Hand-over note after the visit. The customer is a small specialist maker of grounds-care machines and sells through dealers. They want a remote-controlled tracked petrol mower for orchard banks, dams and road embankments, so that the operator can stand off the slope. Expect 400 a year.

What it has to do:
- Cut 550 mm wide, at any height from 40 to 130 mm, set from the handset. Nobody rakes these banks, so the clippings must stay there, chopped fine.
- Work on 45 degree slopes, up, down and across. One climb can last 5 minutes.
- Reach 4 km/h on the level.
- Pass gates of 1,050 mm and branches at 600 mm, and stand on a trailer bed 1,000 mm long.
- Weigh no more than 170 kg ready to work, for the dealers' ramps.
- Survive hidden stumps, kerbs, stones, rain and dust.
- Keep the blade tips under 90 m/s.
- Stop the tracks and the engine when the radio link fails or someone hits the stop button.

What it has to fit:
- The dealers stock a rubber track 150 mm wide, with 60 mm pitch and 31 links. Use that one.
- Their chargers are 24 V, so the machine is too.
- A tow hitch at the front takes an 8 mm pin and 1,150 N.
- People lean on these machines: allow 200 N on the top, behind the engine.

Dealers must be able to change knives, tracks and other wearing parts with hand tools.

The works cost should stay under €2,900, bought parts included. The maker is a sheet-metal and welding shop with a few machine tools. There is no money for press tools or die-casting moulds at this volume, and their deburring tumbler takes nothing longer than 300 mm.

# The design

**What the slope asks for**

1. **Pull.** At 170 kg, gravity alone takes 170 × 9.81 × sin 45° = 1,180 N. I size the drive for 160 kg ready to work, which takes 1,110 N, because the affordable 24 V gearmotors give 1,280 N and rolling through grass needs its share of that.

2. **Balance.** I estimate the centre of mass at 242 mm up and 51 mm behind the datum at mid-machine. Nose uphill, the machine tips over its rear idlers at y = 316: atan(265/242) = 47.6°. Across the slope it is atan(444/242) = 61°. Climbing therefore decides where the weight and the wheels go.

**Sharing out the engine's power**

3. **The engine turns the cutter directly; the tracks are electric.** The engine gives 14 N m at 2,800 rpm, or 4.1 kW. An electric cutter would pass about 2.5 kW more through a generator that now gives 28 V × 50 A = 1.4 kW. Hydrostatic track drives need pumps, valves and servos that the cost aim doesn't allow.

4. **A belt-driven generator and two 12 V, 12 Ah lead-acid blocks.** Both motors, with their brakes and driver, draw 82 A at rated pull, so the batteries add 32 A. Five minutes of that is 2.7 Ah. Lithium would be lighter, but lead-acid is cheaper.

**Tracks around a wide deck**

5. **A triangular track with a high sprocket.** The deck's ring has a radius of 284 mm and the side plates' inner faces stand at 289 mm. A low sprocket would leave no room for its motor, so the motors lie above the deck.

6. **Twelve teeth and 32:1 gearboxes.** At 60 mm pitch the pitch radius is 12 × 60 / 2π = 114.6 mm. Each motor gives 2.55 N m × 32 × 0.9 = 73.4 N m, so both pull 2 × 73.4 / 0.1146 = 1,280 N. With 29:1 they would pull 1,160 N. At 160 kg that leaves about 50 N for rolling, under 5% of the load on the tracks, and grass takes more; at 170 kg it is less than gravity alone. At the 147 N m peak they pull 2,570 N. The sprocket's key then carries 147 / 0.0125 = 11.8 kN on about 24 × 3 mm, or 163 MPa. The sprocket is ductile iron.

7. **An outer bearing in the guard.** The sprocket needs a guard, so the tower also carries a stub for a self-aligning 2203 bearing in the sprocket's hub. The tower's M8 bolts have 12 mm holes and a shim lies under its foot, so it finds its place on the bearing.

8. **Tension at the front only.** The rear idlers stand against their slots' rear ends, as far back as the tipping edge can go. They slide 32 mm forward to let a track on. The front idlers have 36 mm left for wear. Their 20 mm webs take blows and bring weight forward. Idlers and rollers are cast iron on pairs of 6204 bearings.

**Lifting the deck level**

9. **Four cranks in a parallelogram.** A deck hinged at one end would tilt as it rises and scalp the grass. The cranks' 170 mm arms keep it level. I estimate the deck's load at 420 N; the actuators push 56 to 60 mm off the pivots and need most with the deck up, 420 × 166 / 56 = 1,245 N together, against 2 × 1,500 N. They use 43 of their 50 mm stroke, and their screws lock themselves.

10. **Float, then guide.** Welded frames aren't exact, so cranks and deck float 2 mm on their pins. Two nylon glides, set 0.5 mm off the side plates, take the deck's side load: 420 × sin 45° = 300 N.

**Knives that meet stumps**

11. **Swinging knives.** A rigid bar would pass a stump's blow straight to the crankshaft. Two knives of 450 HB steel swing back instead. Each pulls with about 3.6 kN. A C45 steel bush takes this in a reamed hole of the 8 mm S355 carrier, so the bolt isn't sheared. At the hole the carrier sees 3,600 / ((44 − 16) × 8) = 16 MPa.

12. **A closed chamber.** The ring shuts the sides and rear, and a wing on each knife lifts the clippings to be cut again. Six rubber flaps hang in front. An 8 mm seat and 28 mm ribs stiffen the 3 mm deck; I estimate its lowest mode at 60 Hz, against the engine's 47 Hz.

**Frame and bumper**

13. **Folded S355 side plates, 5 mm.** Rail, web and foot are one sheet, with fewer welds than a tube frame. A deep bulkhead ties the plates together at the rear, and a 50 × 40 × 4 tube at the front. Across a 45° slope I estimate 140 MPa in the side plates.

14. **Bumper and hitch.** The 40 × 25 × 3 tube spans 396 mm between its inner bolts. The tow load bends it with 1,150 × 396 / 4 = 114 N m, or about 48 MPa.

**Electrics in the wet**

15. **A steel box at the rear.** Leads leave through sealed glands, the lid lies on foam and the air passes filters. Power leads are 16 and 10 mm². The deck's leads hang in a loop between gland and clamp, because the deck moves.

16. **One chain for stopping.** The stop button or a lost radio link drops the main relay, so the spring brakes close, and earths the ignition. On a 45° slope each brake must hold 555 × 0.1146 / 32 = 2.0 N m at its motor.

**Making, at 400 a year**
- Frame, deck, cranks, tower and box: mostly laser-cut sheet, folded or rolled where needed. This needs no dies of its own, but asks for bend radii near the thickness and holes clear of the bends. Pieces over 300 mm are brushed by hand.
- Tubes: sawn to length; the bumper is bent on a mandrel.
- Pivot seats: reamed in line after welding.
- Wheels and sprockets: sand-cast with at least 2° draft, then turned.
- Pins, knife bushes, hub and pulleys: turned; keyways broached.
- Flaps: compression-moulded in simple moulds.
- Bought: engine, generator, gearmotors, actuators, tracks, bearings, lamps and switchgear.

**Assembly and service**
1. Weld, ream and coat the frame; press in the bushes.
2. Fit wheels, tensioners, gearmotors, sprockets and towers.
3. Add bumper and lamps.
4. Raise the bare deck from below; connect cranks, actuators and tie rods.
5. Mount engine, generator, belt, hub, guard and knives.
6. Bolt on the part-filled box, add fan, batteries and breakers, then lid and top cover.
7. Lever the tracks on and tension them.

For a new belt, the carrier comes off first; the guard then drops over the hub.

**Check against the brief**
- Cut 550 mm: met, as the knives' tips run at a radius of 275 mm. Height: met, 30 to 150 mm; the handset is bought in one set with the receiver.
- Fine clippings: to be tested.
- 45° slopes: missed. Standing still, with the deck fully up and fuel aboard, I estimate that it tips at 46° nose uphill. The control board softens starts and stops over 30° and stops the engine at 50°, but the margin is thin. Weight must move forward, the batteries first, but with its centre of mass midway between the idlers the machine would still tip at atan(293/242) = 50°, and sooner with the deck up. So weight must also move lower, and the brakes must close gradually, until neither a bump nor a stop can tip it, whichever end leads downhill; how much must be worked out, and the cut-out set below the new angle. Grip on grass and the engine's oiling at 45° are unproven too. Holding there takes a friction coefficient of tan 45° = 1, which rubber can't promise on wet grass: the tracks need steel studs, whose number and length must be worked out and tried on a safety line.
- Five-minute climb: to be tested. At 160 kg, rated pull leaves 1,280 − 1,110 = 170 N for rolling, but only 100 N if the machine weighs the full 170 kg, so its drag in grass must be measured. At rated pull the generator alone sustains about 2.4 km/h.
- 4 km/h: to be timed, as 9.82 rad/s × 0.1146 m = 4.05 km/h is only 1% over.
- Size: met, 910 mm wide, about 903 mm long, and about 515 mm high with the deck up.
- 170 kg: to be weighed. I estimate 151 kg before cables, fuel and oil. That is over the 140 kg that I aimed at for the dry machine, but leaves 19 kg for the rest.
- Tip speed: met, 293 rad/s × 0.275 m = 81 m/s.
- Stumps, kerbs, stones, rain and dust: to be tested. The cutter relies on the engine's own bearings, so the load that a stump's blow puts on them must be worked out first.
- Stopping: missed. Both circuits are there, but the cutter has no brake, so its run-down must be timed, and the motors' brakes must be proved on the slope. The engine needs a flywheel brake on the same chain, as knives that run on can cut; its torque, its release and its lead to the deck must be worked out.
- Track and 24 V: met, with the stocked track of 31 links, 150 mm wide at 60 mm pitch, and two 12 V blocks in series.
- Hitch: met by calculation, with a 9 mm hole; one lug alone sees 1,150 / (14.6 × 4) = 20 MPa and the bumper 48 MPa, against the 235 MPa at which S235 yields.
- 200 N on top: to be tested. I calculate about 66 MPa in the cover's rear strip, but its rear lugs also bend the box's 1.5 mm front wall. The stress there must be calculated before release, and the wall stiffened if it is too high.
- Hand tools: knives, belt and tracks are held by ordinary bolts and nuts; to be tried at a dealer's. The wheels' and sprockets' bearings and the lift's bushes are pressed in, so a way to change them by hand is still to be settled.
- €2,900: not costed; the bought parts and the shop's material and hours must be priced before release. The stock track, lead-acid batteries, electric track drive, folded sheet and sand castings serve it.

The model that follows doesn't have the new balance, the gradual track brakes, the lower tilt cut-out, the studs or the cutter's brake yet, and these five hold up its release, as do the open points above.

design.py (build123d, millimetres) builds the pieces and their assembly, and ends with product, the parts list, where each made piece names the folder of its shop programs. Its other words: bodies: what moves as one, the first standing still; joins: how the copies of a body hold; joints: a tree, each at 0 in the pose drawn; stops: copies that meet at the end of a range; loops: pins that close a linkage; couples: gears, screws, belts and cables; cables: drawn only; order: each copy with the way it comes from, and how far; show: about six seconds of the product at work; yearly: how many are made in a year; spec: the ratings, loads, sizes and flows of such a product; drives: what moves each axis; tools: tool points with their payload. Part 1 of 4:

FILE: design.py
"""Remote-controlled tracked petrol mower, 550 mm cut. The bumper is at -y; the machine's left side is +x."""

import math
from functools import cache

from build123d import *


# Stock
SIDE_T, SIDE_R = 5, 7.5  # side plates, S355: 140 MPa when the lower track holds the machine across a 45 degree slope
PLATE = 4  # beams, gussets, brackets
SHEET = 2  # cover, lamp bar
THIN = 1.5  # box, lid, belt guard
LINK, CRANK_T = 6, 8  # arms and lugs; bell cranks
DECK_T = 3
EDGE_BREAK = 0.3  # cut edges that a hand meets are tumbled, brushed or chamfered by this much
CLEAR = {3: 3.4, 4: 4.5, 6: 6.6, 8: 9, 10: 11}  # clearance holes
PITCH = {3: 0.5, 4: 0.7, 6: 1, 8: 1.25, 10: 1.5}

# Rubber track 150 x 60 x 31 and its wheels
TRACK_X, TRACK_W, LINKS = 380, 150, 31
CARCASS, TREAD, CORD = 14, 12, 6  # CORD: the pitch line, from the inner face
GUIDE_GAP, GUIDE_W, GUIDE_H = 30, 20, 32
POCKET_W, TOOTH_W = 16, 12  # the wheels run on an unbroken land at each side of the pockets
FIRST_LINK, TREAD_SHIFT = 2, 2  # along the pitch line, from under the front axle
IDLER_R, ROLLER_R, RIM_W, RIM_T, WEB_T = 78, 68, 28, 8, 6
FRONT_WEB_T = 20  # the front idlers take the blows of stumps and kerbs
FRONT_Y, ROLLER_Y, REAR_Y = -271, -4, 316  # the rear idlers stand at their slots' rear ends, for the climb; the front ones tension the tracks
AXLE_Z, ROLLER_Z = CARCASS + TREAD + IDLER_R, CARCASS + TREAD + ROLLER_R
WHEEL_HUB_D, WHEEL_HUB_W, WHEEL_LIP_D = 62, 48, 41
B6204, B2203 = (20, 47, 14), (17, 40, 16)  # ISO 15 bore, outside, width
BEARING_GAP = 8  # the shoulder between the outer rings, and the spacer between the inner ones
BEARING_END, SEAT_TIGHT = BEARING_GAP / 2 + B6204[2], 0.02  # the outer rings are pressed in, N7
AXLE_D, SPACER_D, SPACER_BORE, AXLE_TAP = 19.98, 27, 20.2, 24  # a slip fit in the standing inner rings
FORK_PLAY, SPACER_LEAD = 0.5, 1  # a wheel set goes in with this play at each end; its bolts then spring the flanges onto it
SPROCKET_Y, SPROCKET_Z, SPROCKET_R, SPROCKET_W, SPROCKET_RIM = 184, 278, 108.6, 20, 13
TEETH, TOOTH_H, SPOKES = 12, 10, 4
SPROCKET_HUB_D, HUB_IN, HUB_SEAT, HUB_OUT, HUB_ROOM_D = 56, -26, 15, 48, 36  # along the axis, from the teeth
SHAFT_D, KEY_W, KEY_H, KEY_SUNK, KEYWAY_TO = 25, 8, 7, 4, 15.8  # DIN 6885 key on both 25 mm shafts
DRAFT = 2

# Frame
SIDE_X, RAIL_Z, RAIL_W, LIP_Z = 294, 329, 40, 290
NOSE_Y, NOSE_Z, NOTCH_Y, RAIL_END_Y = -388, 255, -208, 130
FOOT_Z, FOOT_END_Y, EAR_Z, TAIL_Y = 136, 330, 385, 385
TIE_HOLE = (-366, 266, 15)  # lashing eye: y, z, diameter
MEMBER_W, MEMBER_H, MEMBER_T = 40, 50, 4
REAR_MEMBER_Y, REAR_MEMBER_W, REAR_MEMBER_LIP, REAR_MEMBER_TOE = 348, 60, 32, 18
CLIP_X, CLIP_YS, CLIP_REACH, CLIP_RISE = 276.5, (35, -150), 10.5, 3.7  # cable clips on the rails
BEAM_W, BEAM_TOP, BEAM_BOTTOM, BEAM_FROM, BEAM_TO = 96, 148, 73, -278, 276
BEAM_NOSE_R, BEAM_NOSE_Y = 32.5, 300
FRONT_SLOT, REAR_SLOT = (-307, -265), (284, REAR_Y)  # the axles' travel; the rear one lets a track on, and ends clear of the sprocket's teeth
WINDOW_W, WINDOW_L, END_WINDOW = 36, 124, 91
GUSSET_YS, GUSSET_H, GUSSET_L = (-190, 180), 62, 56
ROD_OUT, ROD_FROM, ROD_L, ROD_THREAD = 15, 25, 95, 75  # tensioner, from the flange and from the axle
TENSION_LUG_YS = (-200, 217)
BRACKET_W, BRACKET_H, BRACKET_TAIL = 34, 27, 20
PAD_L, PAD_W, PAD_T, PAD_X, PAD_HOLES, PAD_HOLE_IN = 184, 38, 10, 417, (-80, 80), 3
SHIM_T, FOOT_HOLE = 1.5, 12  # the tower finds its place on its bearing: 2 each way in the foot's holes, and a shim picked from 0.5 to 3
TOWER_T, TOWER_R, TOWER_BASE, ARCH_W, ARCH_H = 3, 41, 62, 72, 54
TOWER_X, TOWER_Z = PAD_X + PAD_W / 2, BEAM_TOP + PAD_T + SHIM_T + PLATE
STUB_D, STUB_COLLAR_D = B2203[0] - 0.02, 22

# Gearmotor, from its output axis on the side plate's outer face
MOTOR_OFF, MOTOR_ANGLE, MOTOR_D, MOTOR_L, GEAR_RATIO = 58, 49, 96, 99, 32
GEARBOX_R, GEARBOX_T, GEARBOX_EAR_R, GEARBOX_EARS, GEARBOX_EAR_T = 62, 45, 76, (66, 158, -158, -66), 10

# Deck lift: four bell cranks make a parallelogram
PIVOT_Y, PIVOT_Z, CRANK_GAP = -286, 309, 275
LEAN, RISE = 12, 5.5  # the upright arms lean forward; the long arms stand above level, so that the deck swings only 20 forward on its way down
TUBE_AT, EYE_AT, ARM_L = 110, 60, 170
KNEE_AT, KNEE_DROOP = 132, 12  # the long arms dip under the rails' edges
CROSS_D, CROSS_WALL, CROSS_L = 20, 2, 622
PIN_D, PIN_PLAY, PIN_HEAD_D, PIN_HEAD_T, PIN_FLATS, PIN_THREAD, PIN_THREAD_L = 12, 0.05, 22, 5, 19, 8, 20
BUSH_D, BUSH_FLANGE_D, BUSH_FLANGE_T = 14, 20, 1
END_PLAY, HEAD_PLAY = 2, 0.5  # cranks and deck float on their pins by the welding tolerance, ISO 13920 A; the glides guide the deck
BUSH_ROOM = BUSH_FLANGE_T + END_PLAY
OUTER_X, INNER_X = SIDE_X + BUSH_ROOM, SIDE_X - RAIL_W - BUSH_ROOM - CRANK_T  # inboard faces of the arms
DECK_LUG_X = INNER_X - BUSH_ROOM - LINK
FRONT_PIN_L = OUTER_X + LINK - INNER_X - CRANK_T
REAR_PIN_L, DECK_PIN_L = BUSH_ROOM + RAIL_W + BUSH_FLANGE_T + HEAD_PLAY, BUSH_ROOM + LINK + END_PLAY
ACTUATOR_X, ACTUATOR_Y, ACTUATOR_Z, ACTUATOR_EYE_W = SIDE_X - RAIL_W / 2, -58, 357, 14
SLEEVE_PLAY = 0.4  # an actuator's sleeves go in between welded, coated faces with this play; their bolts then spring the faces onto them
ROD_END_W, ROD_END_L, ROD_END_GRIP = 12, 36, 13  # ISO 12240-4 rod end M8
WASHER = {8: (8.4, 16, 1.6), 10: (10.5, 20, 2)}  # ISO 7089
TIE_X, TIE_L, TIE_THREAD = INNER_X - WASHER[8][2] - ROD_END_W / 2, CRANK_GAP - 2 * (ROD_END_L - ROD_END_GRIP), 28
CUT_NOW, CUT_LOW, CUT_HIGH = 128, 30, 150  # cutting heights; the skirt reaches 3 lower

# Deck and cutter
CUTTER_Y, CUT_D = 13, 550
DECK_Z, DECK_R, SKIRT_H = 228, 284, 100
CHEEK_X, DECK_FRONT_Y, DECK_REAR_Y, DECK_HALF = 255, -373, 212, 257
LIP_L, LIP_ANGLE = 22, 50  # the lip stays behind the bumper at every cutting height
SEAT_T, SEAT_HALF, SEAT_END = 8, 106, 258
DECK_RIB_H = 28  # the ribs raise the deck's lowest mode to 60 Hz; the engine shakes at 47
GLIDE_X, GLIDE_UP, GLIDE_PLAY = 266, 30, 0.5  # a nylon pad on a steel stud on each side is set to run on the side plate
GLIDE_M, GLIDE_STUD, GLIDE_D, GLIDE_H, GLIDE_RIM, GLIDE_AF, GLIDE_HEX, GLIDE_SKIN = 8, 25, 25, 12, 4, 14, 6, 3  # a levelling foot M8 x 25 with a fixed base
ENGINE_Z, ENGINE_PCD, ENGINE_FEET = DECK_Z + SEAT_T, 203, (30, 150, 270)  # three-bolt vertical-shaft flange
SHOULDER, PULLEY_W, SHAFT_END = 14, 22, 80  # below the engine's flange: the usual 25 x 80 mower shaft
BELT_DATUM_W, BELT_H, BELT_PITCH_H, GROOVE_RIM, GROOVE_DEEP = 11, 8, 2.8, 3.3, 12  # ISO 4183 and 4184, section A
ENGINE_GROOVE, GENERATOR_GROOVE = 38, 34  # degrees, ISO 4183 for these diameters
ENGINE_PULLEY_D, GENERATOR_PULLEY_D, BELT_SPAN = 125, 75, 199.4  # belt AX 27, 716 at the pitch line
BELT_EASE, BELT_TAKE_UP = 19, 20  # how far the generator slides toward the engine, and away
GENERATOR_SHAFT_D, GENERATOR_KEY_W, GENERATOR_KEYWAY_TO = 17, 5, 10.8
GENERATOR_BASE, GENERATOR_FOOT_X, GENERATOR_FOOT_Y = (160, 96), 68, 15
GENERATOR_FEET = [(a * GENERATOR_FOOT_X, BELT_SPAN + b * GENERATOR_FOOT_Y) for a in (1, -1) for b in (-1, 1)]
JACK_X, JACK_TIP, JACK_L, JACK_T, JACK_Z = 52, BELT_SPAN - GENERATOR_BASE[1] / 2, 55, 8, 10  # belt tensioners
GUARD_HALF, GUARD_H, GUARD_FROM, GUARD_TO, GUARD_BRIM = 71, 44, -74, 266, 100
GUARD_BOLT_X, GUARD_BOLT_YS, GUARD_GAP = 86, (-30, 190), 2
HUB_L, HUB_D, DRIVE_BOLT_R, DRIVE_BOLT_TAP = 46, 64, 23, 16
KNIFE_AT, KNIFE_T, KNIFE_W, CARRIER_W, CARRIER_T = 160, 4, 50, 84, 8  # a knife pulls with 3.6 kN at 2800 rpm
KNIFE_BUSH_D, KNIFE_FLANGE_D, KNIFE_FLANGE_T, KNIFE_PLAY = 22, 34, 3, 0.4
SPIGOT_D, SPIGOT_PLAY, SPIGOT_L = 16, 0.06, CARRIER_T - 0.5  # the bush's spigot takes that pull in the carrier
KNIFE_KNEE, KNIFE_SLOPE, EDGE_ANGLE, EDGE_LAND = 26, 28, 25, 0.5
WING_FROM, WING_TO, WING_Y, WING_L, WING_ANGLE = 70, 111, 8, 24, 25
PULLEY_Z = ENGINE_Z - SHOULDER - PULLEY_W / 2
HUB_Z = PULLEY_Z - PULLEY_W / 2 - HUB_L
CARRIER_Z = HUB_Z - CARRIER_T
KNIFE_Z = CARRIER_Z - KNIFE_PLAY - KNIFE_T
KNIFE_DROP, KNIFE_L = KNIFE_Z - CUT_NOW, CUT_D / 2 - KNIFE_AT
KNIFE_FLAT = KNIFE_KNEE + KNIFE_DROP / math.tan(math.radians(KNIFE_SLOPE))
EDGE_FROM = KNIFE_FLAT + 8
FLAP_Y, FLAP_Z, FLAP_H, FLAP_T, FLAP_PITCH, FLAP_GAP = -352, 202, 77, 6, 92, 2
FLAP_BUSH, GRIP_RING = (11, 13, 7, 18), (10, 15, 1.2)  # bore, outside, length, flange; each flap hangs loosely on two bushes between two rings
END_RING_X = CHEEK_X - DECK_T - 1
FLAP_W, END_FLAP_W = FLAP_PITCH - FLAP_GAP, END_RING_X - 2 * FLAP_PITCH - FLAP_GAP
FLAP_EYE_D, FLAP_BORE, FLAP_ROD_L, FLAP_ROD_THREAD = 20, FLAP_BUSH[1] - 0.4, 544, 19

# Bumper and lamps
BUMPER_W, BUMPER_H, BUMPER_T, BUMPER_Z = 25, 40, 3, 301
BUMPER_HALF, BUMPER_R, BUMPER_BEND, BUMPER_END = 343, 85, 75, 25
BUMPER_BOLTS = (-241, -198, 198, 241)
CRUSH_D, CRUSH_WALL, CRUSH_HOLE, CRUSH_L = 20, 4, 20.5, BUMPER_W - BUMPER_T + MEMBER_W - MEMBER_T
CLEVIS_GAP, CLEVIS_OUT, CLEVIS_DROP = 24, 20, 5
HOOD_IN, HOOD_KNEE, HOOD_OUT, HOOD_H, HOOD_FRONT_Y, HOOD_REAR_Y = 112, 157, 271, 77, -392, -340
HOOD_BOLT_X, MEMBER_Y = 96, NOSE_Y + MEMBER_W / 2
GRILLE_SLOTS, GRILLE_PITCH, GRILLE_W, GRILLE_Z = 5, 9.4, 7.2, 13
LAMP_X, LAMP_FOOT, SPANNER_HOLE = 216, 56, 20.5

# Electrical box and top cover
BOX_FRONT, BOX_REAR, BOX_Z, BOX_TOP = 290, 448, 268, 452
RIDGE_Y, LID_GAP, LID_END_GAP, LID_SKIRT, LID_SCREWS = 384, 0.3, 2.5, 15, (-268, 268)
STUD_HOLE, CLINCH_HOLE = 4, 5.4  # for self-clinching M4 studs and nuts
SEAL_W, SEAL_T, SEAL_FITTED = 10, 3, 2  # foam tape under the lid
LID_UNDER, DRAIN_D, DRAIN_XS = BOX_TOP + SEAL_FITTED, 5, (-278, 278)  # the drains lie in the floor's rear corners
LID_Y, LID_Z = BOX_REAR + LID_GAP + THIN / 2, LID_UNDER + THIN / 2
EAVES_Z = LID_Z - (LID_Y - RIDGE_Y)
LID_SCREW_Z, PANEL_AT = EAVES_Z - 13, 56
STOP_X, METER_X, ROCKER_X, SELECTOR_X, AERIAL_X = -140, -20, -80, -200, -255  # with the lid open, the stop button passes beside the engine
HINGE_X, HINGE_PITCH, HINGE_HOLE = 180, 30, 16
GLAND_X, GLAND_Z = 262, 421
CONDUIT_D, CONDUIT_BORE, CONDUIT_FROM, CONDUIT_L = 21.2, 17, 18, 42  # corrugated, size 17, along the elbow
DECK_GLAND, SOCKET_GLAND, LEAD_PITCH = (-40, 408), (-2, 412), 6.4  # x, z
FLOOR_Z, WALL_Y = BOX_Z + THIN, BOX_FRONT + THIN
BOX_BOLTS = (260, 28, -100, -266)
BATTERY, BATTERY_XS, BOX_MID_Y = (98, 151, 95), (95, 193), (BOX_FRONT + BOX_REAR) / 2  # 12 V 12 Ah block
STRAP_T, STRAP_W, STRAP_PLAY, FOAM_T, FOAM_FITTED = 2, 30, 2, 5, 3.5
BATTERY_PAD, POST_H = (60, 30, 3), 8  # foam that takes up the blocks' play against the walls and the strap; their terminal posts
LOOM_X, LOOM_Y, LOOM_CABLES = -105, 345, 6  # where the lid holds its cables
FAN_Z, FAN_PITCH, FAN_T, FILTER_T = 335, 82.5, 25, 6
REGULATOR_X, REGULATOR_Z, REGULATOR_PITCH = -188, 350, 108  # on the rear wall
WALL_UNITS = {"Receiver": (-100, 428, 62), "Starter solenoid": (8, 345, 60), "Main relay": (-72, 340, 60)}  # x, z, screw pitch
DIN_X, DIN_Y, DIN_PITCH, CONTROLLER_X, CONTROLLER_PITCH = -40, 390, 136, -190, 132
BREAKERS, BUS_X = {"Main breaker": (4, 27), "Control breaker": (-19, 18), "Charge breaker": (-37.5, 18)}, -75  # x, width
BOARD_X, BOARD_Z, BOARD_L, BOARD_W, BOARD_T, BOARD_PITCH, STANDOFF, STANDOFF_FLATS = -180, 365, 130, 84, 1.6, (120, 74), 12, 5.5
PLUGS = {name: (14 * k - 49, 33) for k, name in enumerate(("ignition", "voltmeter", "supply", "left lift", "right lift", "left lamp", "right lamp", "light switch"))}  # on the board
PLUGS.update({"starter": (-49, -34), "main relay": (-35, -34), "receiver": (-12, -34), "drive": (14, -34), "fan": (49, -34)})
COVER_FRONT, COVER_REAR, COVER_HALF, BAY_HALF, BAY_Y, COVER_SKIRT = 100, 280, 290, 188, 192, 13
RIB_HALF, RIB_H = 225, 25  # the cover's rear edge is folded down
POST_Y, POST_W, POST_FOOT, POST_HOLE = 113, 18, 26, 17
COVER_LUG_X, COVER_LUG_Y = 240, 264
SOCKET_X, SOCKET_Z = -212, 430

UP, CUT = (Align.CENTER, Align.CENTER, Align.MIN), Mode.SUBTRACT
SIDES = (1, -1)  # left, right
X, Y, Z = Vector(1, 0, 0), Vector(0, 1, 0), Vector(0, 0, 1)


def polar(r, angle):
    return r * math.cos(math.radians(angle)), r * math.sin(math.radians(angle))


def at_x(x):
    return Plane.YZ.offset(x)


def at_y(y):
    """Sketches in x and z; its normal is -y."""
    return Plane.XZ.offset(-y)


def at_z(z):
    return Plane.XY.offset(z)


def place(origin, z=Z, x=None):
    return Location(Plane(origin, x_dir=x or (Y if abs(Vector(z).X) > 0.9 else X), z_dir=z))


def outline(*corners):
    """A sketch through corners (u, v), or (u, v, radius) where it is rounded."""
    with BuildSketch() as shape:
        Polygon(*[c[:2] for c in corners], align=None)
        for u, v, radius in [c for c in corners if len(c) > 2]:
            fillet(shape.vertices().sort_by_distance((u, v, 0))[0], radius)
    return shape.sketch


def folded(t, *points, r=None):
    """The section of sheet t that is folded along this middle line; the inside radius is r, or t if none is given."""
    r, line = r or t, [Vector(*p) for p in points]
    ways = [(b - a).normalized() for a, b in zip(line, line[1:])]
    skins = []
    for side in SIDES:
        skin = []
        for p, a, b in zip(line, [ways[0], *ways], [*ways, ways[-1]]):
            corner, turn = p + Z.cross(a + b) * (side * t / 2 / (1 + a.dot(b))), a.cross(b).Z * side
            skin.append((corner.X, corner.Y) if abs(turn) < 1e-9 else (corner.X, corner.Y, r if turn > 0 else r + t))
        skins.append(skin)
    return outline(*skins[0], *skins[1][::-1])


def tangent(a, b):
    """Angle of the normal of the line that touches circles a and b, each (u, v, radius), on its right."""
    return math.degrees(math.atan2(b[1] - a[1], b[0] - a[0]) - math.acos((a[2] - b[2]) / math.dist(a[:2], b[:2])))


def wrapped(*circles, grow=0):
    """The sketch inside a band round these circles, taken anticlockwise."""
    normals = [tangent(a, b) for a, b in zip(circles, [*circles[1:], circles[0]])]
    on = lambda c, angle: Vector(*c[:2]) + Vector(*polar(c[2] + grow, angle))
    with BuildSketch() as shape:
        with BuildLine():
            for k, c in enumerate(circles):
                come, go = normals[k - 1], normals[k]
                ThreePointArc(on(c, come), on(c, come + (go - come) % 360 / 2), on(c, go))
                Line(on(c, go), on(circles[(k + 1) % len(circles)], go))
        make_face()
    return shape.sketch


def block(x0, x1, y0, y1, z0, z1, r=0, mode=Mode.ADD):
    """Adds a box between these faces, with edge radius r."""
    with BuildPart() as box:
        with Locations(((x0 + x1) / 2, (y0 + y1) / 2, (z0 + z1) / 2)):
            Box(abs(x1 - x0), abs(y1 - y0), abs(z1 - z0))
        if r:
            fillet(box.edges(), r)
    add(box.part, mode=mode)


def rod(d, a, b, mode=Mode.ADD):
    """Adds a cylinder from point a to point b."""
    way = Vector(b) - Vector(a)
    with Locations(Location(Plane(a, z_dir=way))):
        Cylinder(d / 2, way.length, align=UP, mode=mode)


def turned(*corners, mode=Mode.ADD):
    """Adds the revolve about z of a half section of corners (radius, z)."""
    revolve(Plane.XZ * outline(*corners), Axis.Z, mode=mode)


def holes(d, *places):
    with Locations(*places):
        Circle(d / 2, mode=CUT)


# ---------------------------------------------------------------- frame: MIG-welded, powder-coated

MOTOR_Y, MOTOR_Z = SPROCKET_Y + polar(MOTOR_OFF, MOTOR_ANGLE)[0], SPROCKET_Z + polar(MOTOR_OFF, MOTOR_ANGLE)[1]
GEARBOX_BOLTS = [(SPROCKET_Y + y, SPROCKET_Z + z) for y, z in (polar(GEARBOX_EAR_R, MOTOR_ANGLE + a) for a in GEARBOX_EARS)]
PIVOT_YS = (PIVOT_Y, PIVOT_Y + CRANK_GAP)
BEAM_IN_X = TRACK_X - BEAM_W / 2
MEMBER_BOLTS = [(s * x, d) for s in SIDES for x, d in ((HOOD_BOLT_X, 8), (LAMP_X - LAMP_FOOT, 6))]


@cache
def make_side_plate_left():
    """A web with the rail folded inward on top, and a foot folded out to the track beam."""
    web, rail_from, top, low = SIDE_X - SIDE_T / 2, NOSE_Y + MEMBER_W, RAIL_Z - SIDE_T - SIDE_R, FOOT_Z + SIDE_T + SIDE_R
    with BuildPart() as plate:
        with BuildSketch(at_x(SIDE_X - SIDE_T)):
            add(outline(
                (NOSE_Y, NOSE_Z, 10), (NOTCH_Y, NOSE_Z, 25), (NOTCH_Y, low), (FOOT_END_Y, low), (FOOT_END_Y, low + 4), (FOOT_END_Y + 10, low + 4, 4),
                (FOOT_END_Y + 10, BOX_Z - 64, 12), (TAIL_Y, BOX_Z - 40, 10), (TAIL_Y, BOX_Z), (BOX_FRONT, BOX_Z), (BOX_FRONT, EAR_Z, 40),
                (RAIL_END_Y + SIDE_T, EAR_Z, 40), (RAIL_END_Y + SIDE_T, top - 3), (RAIL_END_Y, top - 3), (RAIL_END_Y, top),
                (rail_from, top), (rail_from, top - 3), (rail_from - SIDE_T, top - 3), (rail_from - SIDE_T, RAIL_Z), (NOSE_Y, RAIL_Z, 5)))
            holes(TIE_HOLE[2], TIE_HOLE[:2])
            holes(MOTOR_D + 1, (MOTOR_Y, MOTOR_Z))
            holes(CLEAR[8], *GEARBOX_BOLTS)
        extrude(amount=SIDE_T)
        with BuildSketch(at_y(RAIL_END_Y)):
            lip = SIDE_X - RAIL_W + SIDE_T / 2
            add(folded(SIDE_T, (web, top - 10), (web, RAIL_Z - SIDE_T / 2), (lip, RAIL_Z - SIDE_T / 2), (lip, LIP_Z), r=SIDE_R))
        extrude(amount=RAIL_END_Y - rail_from)
        with BuildSketch(at_y(FOOT_END_Y)):
            add(folded(SIDE_T, (web, low + 10), (web, FOOT_Z + SIDE_T / 2), (BEAM_IN_X, FOOT_Z + SIDE_T / 2), r=SIDE_R))
        extrude(amount=FOOT_END_Y - NOTCH_Y)
        for y in PIVOT_YS:  # bush seats, reamed in line
            rod(BUSH_D, (SIDE_X - RAIL_W, y, PIVOT_Z), (SIDE_X, y, PIVOT_Z), CUT)
        with BuildSketch(at_z(RAIL_Z)):
            with Locations((ACTUATOR_X, POST_Y - POST_HOLE)):
                Circle(CLEAR[6] / 2)
            with Locations(*[(CLIP_X, y) for y in CLIP_YS]):
                Circle(CLEAR[4] / 2)
        extrude(amount=-SIDE_T, mode=CUT)
    return plate.part


def make_side_plate_right():
    with BuildPart() as plate:
        add(mirror(make_side_plate_left(), about=Plane.YZ, mode=Mode.PRIVATE))
    return plate.part


def make_track_beam():
    """A channel, open below, with slots for the end axles and windows for the wheels."""
    flange, top = (BEAM_W - PLATE) / 2, BEAM_TOP - PLATE / 2
    with BuildPart() as beam:
        with BuildSketch(at_y(BEAM_TO)):
            add(folded(PLATE, (-flange, BEAM_BOTTOM), (-flange, top), (flange, top), (flange, BEAM_BOTTOM)))
        extrude(amount=BEAM_TO - BEAM_FROM)
        with BuildSketch(*[at_x(s * flange) for s in SIDES]):
            with Locations((0, BEAM_BOTTOM + BEAM_NOSE_R)):
                SlotCenterToCenter(2 * BEAM_NOSE_Y, 2 * BEAM_NOSE_R)
        extrude(amount=PLATE / 2, both=True)
        with BuildSketch(Plane.YZ):
            for start, end in (FRONT_SLOT, REAR_SLOT):
                with Locations(((start + end) / 2, AXLE_Z)):
                    SlotCenterToCenter(end - start, 10.5)
            with Locations((ROLLER_Y, ROLLER_Z)):
                Circle(10.5 / 2)
        extrude(amount=BEAM_W, both=True, mode=CUT)
        with BuildSketch(at_z(BEAM_TOP)):
            with Locations((0, ROLLER_Y)):
                RectangleRounded(WINDOW_W, WINDOW_L, 4)
            with Locations((0, FRONT_Y), (0, REAR_SLOT[0] + 7)):
                RectangleRounded(WINDOW_W, 2 * END_WINDOW, 4)
        extrude(amount=-PLATE, mode=CUT)
    return beam.part


def make_front_member():
    """Tube 50 x 40 x 4 along x; it takes the bumper's blows."""
    with BuildPart() as tube:
        with BuildSketch(Plane.YZ):
            RectangleRounded(MEMBER_W, MEMBER_H, 2 * MEMBER_T)
            RectangleRounded(MEMBER_W - 2 * MEMBER_T, MEMBER_H - 2 * MEMBER_T, MEMBER_T, mode=CUT)
        extrude(amount=SIDE_X - SIDE_T, both=True)
        bolt_z = BUMPER_Z - RAIL_Z + MEMBER_H / 2
        for x in BUMPER_BOLTS:
            rod(CLEAR[10], (x, 0, bolt_z), (x, MEMBER_W, bolt_z), CUT)
            rod(CRUSH_HOLE, (x, 0, bolt_z), (x, -MEMBER_W, bolt_z), CUT)
        for x, d in MEMBER_BOLTS:  # the nuts bear under the top wall; a socket reaches them from below
            rod(CLEAR[d], (x, 0, 0), (x, 0, MEMBER_H), CUT)
            rod(SPANNER_HOLE, (x, 0, 0), (x, 0, -MEMBER_H), CUT)
    return tube.part


def make_rear_member():
    """A bulkhead that carries the box and ties the side plates together down to their feet"""
    half, low = (REAR_MEMBER_W - DECK_T) / 2, FOOT_Z + SIDE_T + SIDE_R + 5 - BOX_Z + DECK_T / 2
    with BuildPart() as channel:
        with BuildSketch(Plane.YZ):
            add(folded(DECK_T, (REAR_MEMBER_TOE - REAR_MEMBER_W / 2, low), (-half, low), (-half, -DECK_T / 2), (half, -DECK_T / 2), (half, -REAR_MEMBER_LIP)))
        extrude(amount=SIDE_X - SIDE_T, both=True)
        with BuildSketch():
            with Locations(*[(x, 0) for x in BOX_BOLTS]):
                Circle(CLEAR[8] / 2)
        extrude(amount=-DECK_T, mode=CUT)
    return channel.part


def make_gusset():
    """Stands on the side plate's foot and on the beam; its corner is cut off for the bend."""
    step, sunk = BEAM_IN_X - SIDE_X, FOOT_Z + SIDE_T - BEAM_TOP
    with BuildPart() as gusset:
        with BuildSketch():
            add(outline((0, sunk + 8), (8, sunk), (step, sunk), (step, 0), (GUSSET_L, 0), (GUSSET_L, 8), (18, 24, 40), (7, GUSSET_H), (0, GUSSET_H)))
        extrude(amount=PLATE)
    return gusset.part


def make_tension_lug():
    with BuildPart() as lug:
        with BuildSketch():
            add(outline((-16, 0), (16, 0), (13, BRACKET_H, 7), (-13, BRACKET_H, 7)))
            holes(CLEAR[10], (0, ROD_OUT))
        extrude(amount=LINK)
    return lug.part


def make_actuator_lug():
    """Its origin is the pin."""
    drop = RAIL_Z - ACTUATOR_Z
    with BuildPart() as lug:
        with BuildSketch():
            add(outline((-11, drop), (13, drop), (11, 11, 9), (-11, 11, 9)))
            holes(8.3, (0, 0))
        extrude(amount=PLATE)
    return lug.part


def make_tower_pad():
    with BuildPart() as pad:
        with BuildSketch():
            RectangleRounded(PAD_W, PAD_L, 4)
            holes(8, *[(-PAD_HOLE_IN, y) for y in PAD_HOLES])  # M8
        extrude(amount=PAD_T)
    return pad.part


# ---------------------------------------------------------------- running gear

TRACK_WHEELS = ((FRONT_Y, AXLE_Z, IDLER_R), (REAR_Y, AXLE_Z, IDLER_R), (SPROCKET_Y, SPROCKET_Z, SPROCKET_R))
RUN_NORMALS = [tangent(a, b) for a, b in zip(TRACK_WHEELS, [*TRACK_WHEELS[1:], TRACK_WHEELS[0]])]
RUNS = [math.sqrt(math.dist(a[:2], b[:2]) ** 2 - (a[2] - b[2]) ** 2) for a, b in zip(TRACK_WHEELS, [*TRACK_WHEELS[1:], TRACK_WHEELS[0]])]
WRAPS = [math.radians((RUN_NORMALS[(k + 1) % 3] - RUN_NORMALS[k]) % 360) * (TRACK_WHEELS[(k + 1) % 3][2] + CORD) for k in range(3)]
TRACK_L = sum(RUNS) + sum(WRAPS)
LINK_PITCH = TRACK_L / LINKS
POCKET_AT = FIRST_LINK + LINK_PITCH / 2  # the teeth enter between the guide lugs' cross bars
SPROCKET_TURN = RUN_NORMALS[1] + math.degrees((POCKET_AT - RUNS[0] - WRAPS[0] - RUNS[1]) % LINK_PITCH / (SPROCKET_R + CORD))


def on_track(s):
    """The place on the track's inner face, s along its pitch line; z points outward."""
    s %= TRACK_L
    for k, normal in enumerate(RUN_NORMALS):
        wheel, ahead = TRACK_WHEELS[k], s
        if s > RUNS[k]:
            wheel, ahead = TRACK_WHEELS[(k + 1) % 3], 0
            normal += math.degrees((s - RUNS[k]) / (wheel[2] + CORD))
        if s <= RUNS[k] + WRAPS[k]:
            out = Vector(0, *polar(1, normal))
            return place(Vector(0, *wheel[:2]) + out * wheel[2] + X.cross(out) * ahead, out, X)
        s -= RUNS[k] + WRAPS[k]


def make_track():
    """Bought: rubber on steel cords, with two rows of tread blocks outside and two rows of guide lugs inside."""
    half, top = TRACK_W / 2, CARCASS + TREAD
    crown = [(17, 3), (38, 10), (53, 21), (64, 21), (64, 9), (54, 6), (38, -4), (35, -20), (26, -20), (24, -10), (17, -10)]
    root = [(11, 9), (36, 16), (50, 27), (half - 0.5, 27), (half - 0.5, 2), (56, 0), (44, -8), (41, -27), (20, -27), (18, -16), (11, -16)]
    with BuildPart() as tread:
        for z, corners in ((CORD, root), (top, crown)):
            with BuildSketch(at_z(z)):
                Polygon(*corners, align=None)
        loft(ruled=True)
        with Locations(*[(x, 0, top) for x in (22, 30, 43, 50, 58)]):  # sipes
            Box(1.2, 60, 1.6, mode=CUT)
        mirror(about=Plane.YZ)
    with BuildPart() as guides:
        for z, x0, x1, length in ((2, 0, GUIDE_W, 28), (-GUIDE_H, 3, GUIDE_W - 6, 9)):
            with BuildSketch(at_z(z)):
                with Locations((GUIDE_GAP / 2 + (x0 + x1) / 2, 0)):
                    Rectangle(x1 - x0, length)
        loft(ruled=True)
        mirror(about=Plane.YZ)
    with BuildPart() as pocket:
        with BuildSketch(Plane.YZ):
            Polygon((-19, -4), (19, -4), (10, TOOTH_H + 1), (-10, TOOTH_H + 1), align=None)
        extrude(amount=POCKET_W / 2, both=True)
    with BuildPart() as cross:  # a raised X on the centre strip, between the blocks
        with BuildSketch(at_z(CARCASS - 2)):
            for s in SIDES:
                Rectangle(2, 19, rotation=40 * s)
        extrude(amount=1.6)
    with BuildPart() as track:
        s, side = 0, [(45, 0), (half, 4), (half, CARCASS - 3), (50, CARCASS), (10, CARCASS), (9, CARCASS - 1)]
        for run, wrap, (y, z, r) in zip(RUNS, WRAPS, [*TRACK_WHEELS[1:], TRACK_WHEELS[0]]):
            section = Plane.XZ * outline(*side, *[(-u, v) for u, v in side[::-1]])
            extrude(on_track(s) * section, run, dir=X.cross(Plane(on_track(s)).z_dir))
            revolve(on_track(s + run) * section, Axis((0, y, z), X), math.degrees(wrap / (r + CORD)))
            s += run + wrap
        links = [k * LINK_PITCH for k in range(LINKS)]
        with Locations(*[on_track(s + POCKET_AT) for s in links]):
            add(pocket.part, mode=CUT)
        with Locations(*[on_track(s + FIRST_LINK) for s in links]):
            add(guides.part)
        with Locations(*[on_track(s + FIRST_LINK + TREAD_SHIFT) for s in links]):
            add(tread.part)
        with Locations(*[on_track(s + POCKET_AT + TREAD_SHIFT) for s in links]):
            add(cross.part)
        block(-half, half, 2 * FRONT_Y, 2 * REAR_Y, -TREAD, 0, mode=CUT)  # the blocks flatten on the ground
    return track.part


def wheel_section(r, web, stock=0):
    """Half the section of a cast wheel on one side of its parting, from the hub's face to the tread."""
    lean, hub, rim = math.tan(math.radians(DRAFT)), WHEEL_HUB_W / 2 + stock, RIM_W / 2 + stock
    return [(WHEEL_HUB_D / 2 - lean * hub, hub), (WHEEL_HUB_D / 2, web / 2, 4), (r - RIM_T - 1, web / 2, 3), (r - RIM_T - 1 + (rim - web / 2) / 6, rim)]


def wheel(r, web=WEB_T):
    """Grey iron. A 6204 bearing is pressed in from each side, up to the shoulder."""
    seat, hub = (B6204[1] - SEAT_TIGHT) / 2, WHEEL_HUB_W / 2
    half = [(WHEEL_LIP_D / 2, BEARING_GAP / 2), (seat, BEARING_GAP / 2), (seat, hub - 1), (seat + 1, hub), *wheel_section(r, web), (r - 1, RIM_W / 2), (r, RIM_W / 2 - 1)]
    with BuildPart() as disc:
        turned(*half, *[(c[0], -c[1], *c[2:]) for c in half[::-1]])
    return disc.part


def make_front_idler():
    return wheel(IDLER_R, FRONT_WEB_T)


def make_idler():
    return wheel(IDLER_R)


def make_roller():
    return wheel(ROLLER_R)


AXLE_L, SPACER_L = BEAM_W - 2 * (PLATE + FORK_PLAY) - 0.4, BEAM_W / 2 - PLATE - FORK_PLAY - BEARING_END


def make_axle():
    """Tapped M10 at both ends; a little shorter than its stack, so that the bolts clamp the inner rings."""
    with BuildPart() as axle:
        Cylinder(AXLE_D / 2, AXLE_L)
        chamfer(axle.edges().filter_by(GeomType.CIRCLE), 1)
        for s in SIDES:
            rod(10, (0, 0, s * AXLE_L / 2), (0, 0, s * (AXLE_L / 2 - AXLE_TAP)), CUT)
            rod(8.5, (0, 0, s * AXLE_L / 2), (0, 0, s * (AXLE_L / 2 - AXLE_TAP - 4)), CUT)
    return axle.part


def sleeve(d, bore, length, lead=0.3):
    with BuildPart() as tube:
        Cylinder(d / 2, length, align=UP)
        chamfer(tube.edges().filter_by(GeomType.CIRCLE), lead)
        Hole(bore / 2)
        chamfer(tube.edges().filter_by(GeomType.CIRCLE).group_by(SortBy.RADIUS)[0], 0.3)
    return tube.part


def make_axle_spacer():
    return sleeve(SPACER_D, SPACER_BORE, SPACER_L, SPACER_LEAD)


def make_bearing_spacer():
    return sleeve(SPACER_D, SPACER_BORE, BEARING_GAP)


def make_tension_bracket():
    """Its origin is the axle bolt, on the beam's flange."""
    leg = ROD_FROM - PLATE / 2
    with BuildPart() as bracket:
        with BuildSketch(Plane.XZ):
            add(folded(PLATE, (-BRACKET_TAIL, PLATE / 2), (leg, PLATE / 2), (leg, BRACKET_H)))
        extrude(amount=BRACKET_W / 2, both=True)
        fillet(bracket.edges().filter_by(Axis.Z).group_by(Axis.X)[0] + bracket.edges().filter_by(Axis.X).group_by(Axis.Z)[-1], 4)
        Hole(10.5 / 2)
    return bracket.part


def threaded_rod(d, length):
    with BuildPart() as bar:
        Cylinder(d / 2, length, align=UP)
        chamfer(bar.edges().filter_by(GeomType.CIRCLE), 0.5)
    return bar.part


def make_tension_rod():
    return threaded_rod(10, ROD_L)


def sprocket_casting(stock=0):
    """Rim, teeth, spokes and hub, drafted from the parting in the teeth's middle; stock lies on the hub's faces."""
    lean, half, hub = math.tan(math.radians(DRAFT)), SPROCKET_W / 2, SPROCKET_HUB_D / 2
    with BuildPart() as spoke:
        with BuildSketch(Plane.YZ):
            Polygon((-13, 0), (-12, -6), (-6, -6), (-4, -8), (4, -8), (6, -6), (12, -6), (13, 0), (12, 6), (6, 6), (4, 8), (-4, 8), (-6, 6), (-12, 6), align=None)
        extrude(amount=SPROCKET_R - 6)
    with BuildPart() as tooth:
        for z in (-TOOTH_W / 2, 0, TOOTH_W / 2):
            less, tip = abs(z) * lean * 1.5, SPROCKET_R + TOOTH_H
            with BuildSketch(at_z(z)):
                Polygon((SPROCKET_R - 5, less - 15), (tip - less, less - 6), (tip - less, 6 - less), (SPROCKET_R - 5, 15 - less), align=None)
        loft(ruled=True)
    with BuildPart() as casting:
        inner, low, high = SPROCKET_R - SPROCKET_RIM, HUB_IN - stock, HUB_OUT + stock
        turned((inner, 0), (inner + half * lean, -half), (SPROCKET_R - half * lean, -half), (SPROCKET_R, 0), (SPROCKET_R - half * lean, half), (inner + half * lean, half))
        turned((0, low), (hub + 1 + low * lean, low), (hub + 1, 0), (hub + 1 - high * lean, high), (0, high))
        with PolarLocations(0, SPOKES):
            add(spoke.part)
        fillet([e for e in casting.edges() if abs(math.hypot((e @ 0.5).X, (e @ 0.5).Y) - hub - 0.8) < 0.5 and 1e-3 < abs((e @ 0.5).Z) < half], 2)  # the spokes' roots
        at_rim = [e for e in casting.edges() if abs(math.hypot((e @ 0.5).X, (e @ 0.5).Y) - inner - 0.2) < 0.25 and 1e-3 < abs((e @ 0.5).Z) < half - 1]
        fillet(at_rim, 2)
        with PolarLocations(0, TEETH):
            add(tooth.part)
    return casting.part


def make_sprocket():
    """Keyed on the gearbox's shaft; the retaining screw lies in the hub, and comes out through the tower's self-aligning bearing."""
    seat, floor = (B2203[1] - SEAT_TIGHT) / 2, HUB_OUT - B2203[2]
    with BuildPart() as sprocket:
        add(sprocket_casting())
        turned((0, HUB_IN), (SHAFT_D / 2 + 0.5, HUB_IN), (SHAFT_D / 2, HUB_IN + 0.5), (SHAFT_D / 2, HUB_SEAT), (HUB_ROOM_D / 2, HUB_SEAT), (HUB_ROOM_D / 2, floor),
               (seat, floor), (seat, HUB_OUT - 1), (seat + 1, HUB_OUT), (0, HUB_OUT), mode=CUT)
        block(0, KEYWAY_TO, -KEY_W / 2, KEY_W / 2, HUB_IN, HUB_SEAT, mode=CUT)
    return sprocket.part


def end_plate(d, bolt):
    """Holds a hub against its shaft's shoulder."""
    with BuildPart() as plate:
        Cylinder(d / 2, LINK, align=UP)
        Hole((bolt + 0.5) / 2)
    return plate.part


def make_sprocket_end_plate():
    return end_plate(HUB_ROOM_D - 2, 10)


def make_tower():
    """The sprocket's guard and outer support. Its origin is on the sprocket's axis, in the outer face; the flanges point to -z."""
    drop, bend = TOWER_Z - SPROCKET_Z, 2 * TOWER_T
    normal = tangent((TOWER_BASE, drop, 0), (0, 0, TOWER_R))
    out, along = Vector(*polar(1, normal)), Vector(*polar(1, normal + 90))
    start = Vector(TOWER_BASE, drop) + along * 1.5
    length = (out * TOWER_R - start).length - 8
    with BuildPart() as tower:
        with BuildSketch(Plane(start, x_dir=out, z_dir=along)):
            add(folded(TOWER_T, (-7, TOWER_T / 2), (-TOWER_T / 2, TOWER_T / 2), (-TOWER_T / 2, 34)))
        extrude(amount=length)
        with BuildSketch(Plane(start, x_dir=along, z_dir=out)):  # the flange narrows toward the top
            Polygon((0, -34), (length, -16), (length, -35), (0, -35), align=None)
        extrude(amount=-TOWER_T, mode=CUT)
        with BuildSketch():
            inside, top = start - out * bend, start - out * bend + along * length
            with BuildLine():
                Polyline((0, TOWER_R - bend + 5), (0, drop), (inside.X - 2, drop), inside, top, top + along * 3)
                RadiusArc(top + along * 3, (0, TOWER_R - bend + 5), -(TOWER_R - bend + 2))
            make_face()
        extrude(amount=-TOWER_T)
        mirror(about=Plane.YZ)
        with BuildSketch():
            with Locations((0, drop)):
                SlotCenterToCenter(2 * (ARCH_H - ARCH_W / 2), ARCH_W, rotation=90)
            Circle(B2203[0] / 2 + 0.15)
        extrude(amount=-TOWER_T, mode=CUT)
    return tower.part


def tower_plate(t):
    with BuildPart() as plate:
        with BuildSketch():
            RectangleRounded(PAD_W, PAD_L, 4)
            holes(FOOT_HOLE, *[(-PAD_HOLE_IN, y) for y in PAD_HOLES])
        extrude(amount=t)
    return plate.part


def make_tower_foot():
    return tower_plate(PLATE)


def make_tower_shim():
    return tower_plate(SHIM_T)


STUB_COLLAR_L = TOWER_X - TOWER_T - TRACK_X - HUB_OUT


def make_tower_stub():
    """Welded into the tower; its journal takes the inner ring of a 2203"""
    r, end = STUB_D / 2, -STUB_COLLAR_L - B2203[2]
    with BuildPart() as stub:
        turned((0, end), (r - 1, end), (r, end + 1), (r, -STUB_COLLAR_L), (STUB_COLLAR_D / 2, -STUB_COLLAR_L), (STUB_COLLAR_D / 2, 0), (r, 0), (r, TOWER_T), (r - 1, TOWER_T + 1), (0, TOWER_T + 1))
    return stub.part


# ---------------------------------------------------------------- deck lift

ARM_TIP, ARM_KNEE = polar(ARM_L, RISE - LEAN), polar(KNEE_AT, -KNEE_DROOP - LEAN)  # in a crank that stands upright
DECK_PIN_DY, DECK_PIN_Z = polar(ARM_L, RISE)[0], PIVOT_Z + polar(ARM_L, RISE)[1]
EYE_DY, EYE_Z = polar(EYE_AT, 90 + LEAN)[0], PIVOT_Z + polar(EYE_AT, 90 + LEAN)[1]
LUG_GAP = ACTUATOR_EYE_W + 1
SLEEVE_L, LUG_SLEEVE_L = OUTER_X - INNER_X - CRANK_T - SLEEVE_PLAY, LUG_GAP - SLEEVE_PLAY


def make_crank_arm():
    """The outer arm of the front crank; its origin is the pivot."""
    with BuildPart() as arm:
        with BuildSketch():
            add(outline((-15, -20, 14), (27, -20, 20), (27, 44, 15), (15, 64, 15), (15, TUBE_AT), (-15, TUBE_AT)))
            with Locations((0, TUBE_AT)):
                Circle(15)
            holes(PIN_D, (0, 0))
            holes(8.3, (0, EYE_AT))
            holes(CROSS_D + 0.4, (0, TUBE_AT))
        extrude(amount=LINK)
    return arm.part


def bell_crank(height):
    with BuildPart() as crank:
        with BuildSketch() as flat:
            add(wrapped((0, 0, 18), (0, height, 15)))
            add(wrapped((0, 0, 18), (*ARM_KNEE, 13)))
            add(wrapped((*ARM_KNEE, 13), (*ARM_TIP, 11)))
            for corner, radius in (((18, 10), 25), ((ARM_KNEE[0] - 3, ARM_KNEE[1] + 15), 15)):
                fillet(flat.vertices().sort_by_distance((*corner, 0))[0], radius)
            holes(8.3, (0, 0), (0, EYE_AT))
            holes(8, ARM_TIP)  # M8
            if height == TUBE_AT:
                holes(CROSS_D + 0.4, (0, TUBE_AT))
        extrude(amount=CRANK_T)
    return crank.part


def make_front_bell_crank():
    return bell_crank(TUBE_AT)


def make_rear_bell_crank():
    return bell_crank(EYE_AT)


def make_cross_tube():
    with BuildPart() as tube:
        with BuildSketch(Plane.YZ):
            Circle(CROSS_D / 2)
            Circle(CROSS_D / 2 - CROSS_WALL, mode=CUT)
        extrude(amount=CROSS_L / 2, both=True)
    return tube.part


def pin_section(length):
    """A headed pin whose shoulder is clamped against a bell crank by an M8 lock nut, at 12 N m."""
    r, head, neck, end = (PIN_D - PIN_PLAY) / 2, PIN_HEAD_D / 2, PIN_THREAD / 2, -length - PIN_THREAD_L
    return [(0, end), (neck - 1, end), (neck, end + 1), (neck, -length), (r, -length), (r, 0), (head, 0), (head, PIN_HEAD_T - 1), (head - 1, PIN_HEAD_T), (0, PIN_HEAD_T)]


def pin(length):
    with BuildPart() as body:
        turned(*pin_section(length))
        for s in SIDES:  # the spanner's flats
            block(s * PIN_FLATS / 2, s * PIN_HEAD_D, -PIN_HEAD_D, PIN_HEAD_D, 0, PIN_HEAD_T, mode=CUT)
    return body.part


def make_front_pivot_pin():
    return pin(FRONT_PIN_L)


def make_rear_pivot_pin():
    return pin(REAR_PIN_L)


def make_deck_pin():
    """Hollow; a screw from inboard clamps it to the bell crank, and the deck's lug turns on it"""
    return sleeve(PIN_D - PIN_PLAY, 8.3, DECK_PIN_L)


def make_eye_sleeve():
    """Clamped between the two arms; the actuator's eye turns on it."""
    return sleeve(PIN_D - PIN_PLAY, 8.3, SLEEVE_L)


def make_lug_sleeve():
    """Clamped between the two lugs; the actuator's rear eye turns on it"""
    return sleeve(PIN_D - PIN_PLAY, 8.3, LUG_SLEEVE_L)


def make_tie_rod():
    return threaded_rod(8, TIE_L)


# ---------------------------------------------------------------- deck and cutter, about the cutter's axis

ENGINE_BOLTS = [polar(ENGINE_PCD / 2, a) for a in ENGINE_FEET]
GUARD_BOLTS = [(s * GUARD_BOLT_X, y) for s in SIDES for y in GUARD_BOLT_YS]
RING_ANGLE = math.degrees(math.acos((CHEEK_X - DECK_T) / (DECK_R - DECK_T)))  # where the ring meets the cheeks
CHEEK_END = -polar(DECK_R, RING_ANGLE)[1]
SKIRT_Z = DECK_Z - DECK_T - SKIRT_H
LUG_YS = [y + DECK_PIN_DY - CUTTER_Y for y in PIVOT_YS]
SEAT_FROM, RIB_X = LUG_YS[0] + PLATE / 2, SEAT_HALF + PLATE
CLAMP_Y, CLAMP_UP = 128, 18  # the screw of the engine leads' clamp, in the right rib

def make_deck_top():
    front, rear = DECK_FRONT_Y - CUTTER_Y, DECK_REAR_Y - CUTTER_Y
    lip_y, lip_z = polar(LIP_L, 180 + LIP_ANGLE)
    with BuildPart() as top:
        with BuildSketch(Plane.YZ):
            add(folded(DECK_T, (front + 20, -DECK_T / 2), (front, -DECK_T / 2), (front + lip_y, lip_z - DECK_T / 2)))
        extrude(amount=DECK_HALF, both=True)
        fillet(top.edges().filter_by(lambda e: abs(e.length - DECK_T) < 1e-3 and e.center().Z < -DECK_T), 8)
        with BuildSketch():
            add(outline((-DECK_HALF, front + 10), (DECK_HALF, front + 10), (DECK_HALF, rear, 15), (-DECK_HALF, rear, 15)))
            Circle(DECK_R)
            with Locations((0, (GUARD_FROM + SEAT_END) / 2)):  # a window under the seat, inside the belt guard
                RectangleRounded(2 * GENERATOR_FOOT_X - 22, SEAT_END - GUARD_FROM - 16, 10, mode=CUT)
            holes(CLEAR[10], *ENGINE_BOLTS)
            holes(CLEAR[8], *GENERATOR_FEET)
            holes(CLEAR[6], *GUARD_BOLTS)
        extrude(amount=-DECK_T)
    return top.part


def make_deck_ring():
    """Rolled; it closes the mulching chamber at the sides and behind."""
    with BuildPart() as ring:
        with BuildSketch(Plane.XZ):
            with Locations((DECK_R - DECK_T / 2, SKIRT_H / 2)):
                Rectangle(DECK_T, SKIRT_H)
        revolve(axis=Axis.Z, revolution_arc=180 + 2 * RING_ANGLE)
    return ring.part


def make_deck_cheek():
    front = DECK_FRONT_Y + 3 - CUTTER_Y
    with BuildPart() as cheek:
        with BuildSketch():
            add(outline((front, 0, 8), (CHEEK_END, 0), (CHEEK_END, SKIRT_H), (front, SKIRT_H)))
            holes(10.5, (FLAP_Y - CUTTER_Y, FLAP_Z - SKIRT_Z))
        extrude(amount=DECK_T)
    return cheek.part


def make_engine_seat():
    """Carries the engine and the generator, framed by the ribs"""
    with BuildPart() as seat:
        with BuildSketch():
            add(outline((-SEAT_HALF, SEAT_FROM, 2), (SEAT_HALF, SEAT_FROM, 2), (SEAT_HALF, SEAT_END, 8), (-SEAT_HALF, SEAT_END, 8)))
            Circle(20, mode=CUT)
            with Locations((0, BELT_SPAN + (BELT_TAKE_UP - BELT_EASE) / 2)):
                SlotCenterToCenter(BELT_TAKE_UP + BELT_EASE, 26, rotation=90, mode=CUT)
            holes(CLEAR[10], *ENGINE_BOLTS)
            holes(8, *GENERATOR_FEET)  # M8
            holes(6, *GUARD_BOLTS)  # M6
        extrude(amount=SEAT_T)
    return seat.part


def make_deck_rib():
    """Beside the seat, from the front rib to the ring"""
    with BuildPart() as rib:
        with BuildSketch():
            add(outline((SEAT_FROM, 0), (SEAT_END + 2, 0), (SEAT_END + 2, SEAT_T), (SEAT_END - 30, DECK_RIB_H, 20), (SEAT_FROM, DECK_RIB_H)))
            holes(CLEAR[6], (CLAMP_Y, CLAMP_UP))
        extrude(amount=PLATE)
    return rib.part


def rib_half(start):
    """The corners of a cross rib from its inner end to the lug, which it rises to brace."""
    return [(start, 0), (DECK_LUG_X, 0), (DECK_LUG_X, DECK_RIB_H + 14), (DECK_LUG_X - 50, DECK_RIB_H, 30), (start, DECK_RIB_H)]


def make_front_rib():
    """From lug to lug, in front of the seat"""
    half = rib_half(0)[1:-1]
    with BuildPart() as rib:
        with BuildSketch():
            add(outline(*half, *[(-c[0], *c[1:]) for c in half[::-1]]))
        extrude(amount=PLATE)
    return rib.part


def make_rear_rib():
    with BuildPart() as rib:
        with BuildSketch():
            add(outline(*rib_half(RIB_X)))
        extrude(amount=PLATE)
    return rib.part


def make_deck_lug():
    """Its origin is the pin. The four seats are reamed on the welded deck, as far apart as the cranks' pivots"""
    drop = DECK_Z - DECK_PIN_Z
    with BuildPart() as lug:
        with BuildSketch():
            add(outline((-30, drop), (11, drop), (11, 11, 10), (-10, 11, 10), (-30, drop + 6)))
            holes(BUSH_D, (0, 0))
        extrude(amount=LINK)
    return lug.part


def make_glide_lug():
    """Its origin is the glide"""
    with BuildPart() as lug:
        with BuildSketch():
            add(outline((-30, -GLIDE_UP), (30, -GLIDE_UP), (30, 6 - GLIDE_UP), (9, 13, 9), (-9, 13, 9), (-30, 6 - GLIDE_UP)))
            holes(GLIDE_M, (0, 0))  # M8
        extrude(amount=JACK_T)
    return lug.part


def make_jack_lug():
    """Its screw pushes the generator back to tension the belt"""
    with BuildPart() as lug:
        with BuildSketch():
            add(outline((-13, -JACK_Z), (13, -JACK_Z), (13, 12, 6), (-13, 12, 6)))
            holes(8, (0, 0))  # M8
        extrude(amount=JACK_T)
    return lug.part


def make_belt_guard():
    """A pan under the deck, shut on all four sides, that keeps grass off the belt. It drops over the blade hub, with the engine's bolts left tight"""
    top, low, bend = -THIN / 2, THIN / 2 - GUARD_H, 1.5 * THIN + 0.5
    with BuildPart() as guard:
        with BuildSketch(at_y(GUARD_TO - bend)):
            add(folded(THIN, (-GUARD_BRIM, top), (-GUARD_HALF, top), (-GUARD_HALF, low), (GUARD_HALF, low), (GUARD_HALF, top), (GUARD_BRIM, top)))
        extrude(amount=GUARD_TO - GUARD_FROM - 2 * bend)
        with BuildSketch(Plane.YZ):
            add(folded(THIN, (GUARD_FROM, -0.5), (GUARD_FROM, low), (GUARD_TO, low), (GUARD_TO, -0.5)))
        extrude(amount=GUARD_HALF - bend, both=True)
        Hole(HUB_D / 2 + GUARD_GAP)
        with BuildSketch():
            for s, (x, y) in zip(SIDES, ENGINE_BOLTS):
                with Locations((x + 10 * s, y)):
                    SlotCenterToCenter(20, 24)
                Polygon((s * (GUARD_BRIM + 1), GUARD_TO - 26), (s * (GUARD_BRIM + 1), GUARD_TO), (s * (GUARD_BRIM - 20), GUARD_TO), align=None)  # clear of the ring
        extrude(amount=-THIN, mode=CUT)
        with Locations(*GUARD_BOLTS):
            Hole(CLEAR[6] / 2)
    return guard.part


def flap(width):
    """Moulded rubber, with a raised border on both faces; it hangs on the rod along x."""
    with BuildPart() as body:
        with BuildSketch(Plane.YZ):
            Circle(FLAP_EYE_D / 2)
            Rectangle(FLAP_T, FLAP_H, align=(Align.CENTER, Align.MAX))
            Circle(FLAP_BORE / 2, mode=CUT)
        extrude(amount=width / 2, both=True)
        with BuildSketch(*[at_y(s * FLAP_T / 2) for s in SIDES]):
            with Locations((0, -FLAP_H / 2 - 2)):
                RectangleRounded(width - 16, FLAP_H - 20, 1)
        extrude(amount=1, both=True, mode=CUT)
        for s in SIDES:  # room for the bushes' flanges
            block(s * (width / 2 - BUSH_FLANGE_T), s * width, -FLAP_EYE_D, FLAP_EYE_D, -FLAP_EYE_D / 2 - 1, FLAP_EYE_D, mode=CUT)
    return body.part


def make_flap():
    return flap(FLAP_W)


def make_end_flap():
    return flap(END_FLAP_W)


def make_flap_rod():
    """Its lock nuts are run up to the cheeks, not tightened."""
    return threaded_rod(10, FLAP_ROD_L)


def groove_half(angle, height):
    """Half a groove's width at this height above the pitch line."""
    return BELT_DATUM_W / 2 + height * math.tan(math.radians(angle / 2))


def pulley(pitch_d, angle, bore, key_w, keyway_to):
    """For an A-section belt"""
    r, half, high, low = pitch_d / 2 + GROOVE_RIM, PULLEY_W / 2, groove_half(angle, GROOVE_RIM), groove_half(angle, GROOVE_RIM - GROOVE_DEEP)
    with BuildPart() as disc:
        turned((bore / 2, 0.5 - half), (bore / 2 + 0.5, -half), (r - 0.5, -half), (r, 0.5 - half), (r, -high), (r - GROOVE_DEEP, -low), (r - GROOVE_DEEP, low), (r, high),
               (r, half - 0.5), (r - 0.5, half), (bore / 2 + 0.5, half), (bore / 2, half - 0.5))
        block(0, keyway_to, -key_w / 2, key_w / 2, -half, half, mode=CUT)
    return disc.part


def make_engine_pulley():
    return pulley(ENGINE_PULLEY_D, ENGINE_GROOVE, SHAFT_D, KEY_W, KEYWAY_TO)


def make_generator_pulley():
    return pulley(GENERATOR_PULLEY_D, GENERATOR_GROOVE, GENERATOR_SHAFT_D, GENERATOR_KEY_W, GENERATOR_KEYWAY_TO)


def make_pulley_end_plate():
    return end_plate(26, 8)


DRIVE_BOLTS = [(0, s * DRIVE_BOLT_R) for s in SIDES]


def make_blade_hub():
    """Keyed on the crankshaft; two M8 bolts take the carrier round"""
    with BuildPart() as hub:
        Cylinder(HUB_D / 2, HUB_L, align=UP)
        Hole(SHAFT_D / 2)
        chamfer(hub.edges().filter_by(GeomType.CIRCLE), 0.5)
        block(0, KEYWAY_TO, -KEY_W / 2, KEY_W / 2, 0, HUB_L, mode=CUT)
        for x, y in DRIVE_BOLTS:
            rod(8, (x, y, 0), (x, y, DRIVE_BOLT_TAP), CUT)  # M8
            rod(6.8, (x, y, 0), (x, y, DRIVE_BOLT_TAP + 3), CUT)
    return hub.part


def make_knife_carrier():
    with BuildPart() as carrier:
        with BuildSketch():
            for s in SIDES:
                add(wrapped((0, 0, CARRIER_W / 2), (s * KNIFE_AT, 0, 22)))
            holes(10.2, (0, 0))
            holes(SPIGOT_D, *[(s * KNIFE_AT, 0) for s in SIDES])
            holes(8.3, *DRIVE_BOLTS)
        extrude(amount=CARRIER_T)
    return carrier.part


def make_knife():
    """A flail: it swings on its bush, and is cranked down to the cutting height. Its edge leads at -y; the wing behind it lifts the clippings to be cut again"""
    half, low, land = KNIFE_W / 2, KNIFE_T / 2 - KNIFE_DROP, EDGE_LAND - KNIFE_DROP
    with BuildPart() as knife:
        with BuildSketch(Plane.XZ):
            add(folded(KNIFE_T, (-half, KNIFE_T / 2), (KNIFE_KNEE, KNIFE_T / 2), (KNIFE_FLAT, low), (KNIFE_L + 5, low), r=3 * KNIFE_T))
        extrude(amount=half, both=True)
        with BuildSketch():
            SlotCenterPoint((KNIFE_L, 0), (0, 0), KNIFE_W)
            with Locations((-KNIFE_AT, 0)):
                Circle(CUT_D / 2, mode=Mode.INTERSECT)
            Circle(KNIFE_BUSH_D / 2 + 0.15, mode=CUT)
        extrude(amount=2 * KNIFE_DROP, both=True, mode=Mode.INTERSECT)
        with BuildSketch(at_x(EDGE_FROM)):
            Polygon((-half, land), (-half + KNIFE_T / math.tan(math.radians(EDGE_ANGLE)), land + KNIFE_T), (-half, land + KNIFE_T), align=None)
        extrude(amount=KNIFE_L, mode=CUT)
        block(WING_FROM - KNIFE_T, KNIFE_L + 5, WING_Y - 2 * KNIFE_T, KNIFE_W, -2 * KNIFE_DROP, 0, mode=CUT)
        with BuildSketch(at_x(WING_FROM)):
            run, rise = polar(WING_L, WING_ANGLE)
            add(folded(KNIFE_T, (WING_Y - 3 * KNIFE_T, low), (WING_Y, low), (WING_Y + run, low + rise), r=3 * KNIFE_T))
        extrude(amount=WING_TO - WING_FROM)
    return knife.part


KNIFE_BUSH_L = KNIFE_T + KNIFE_PLAY
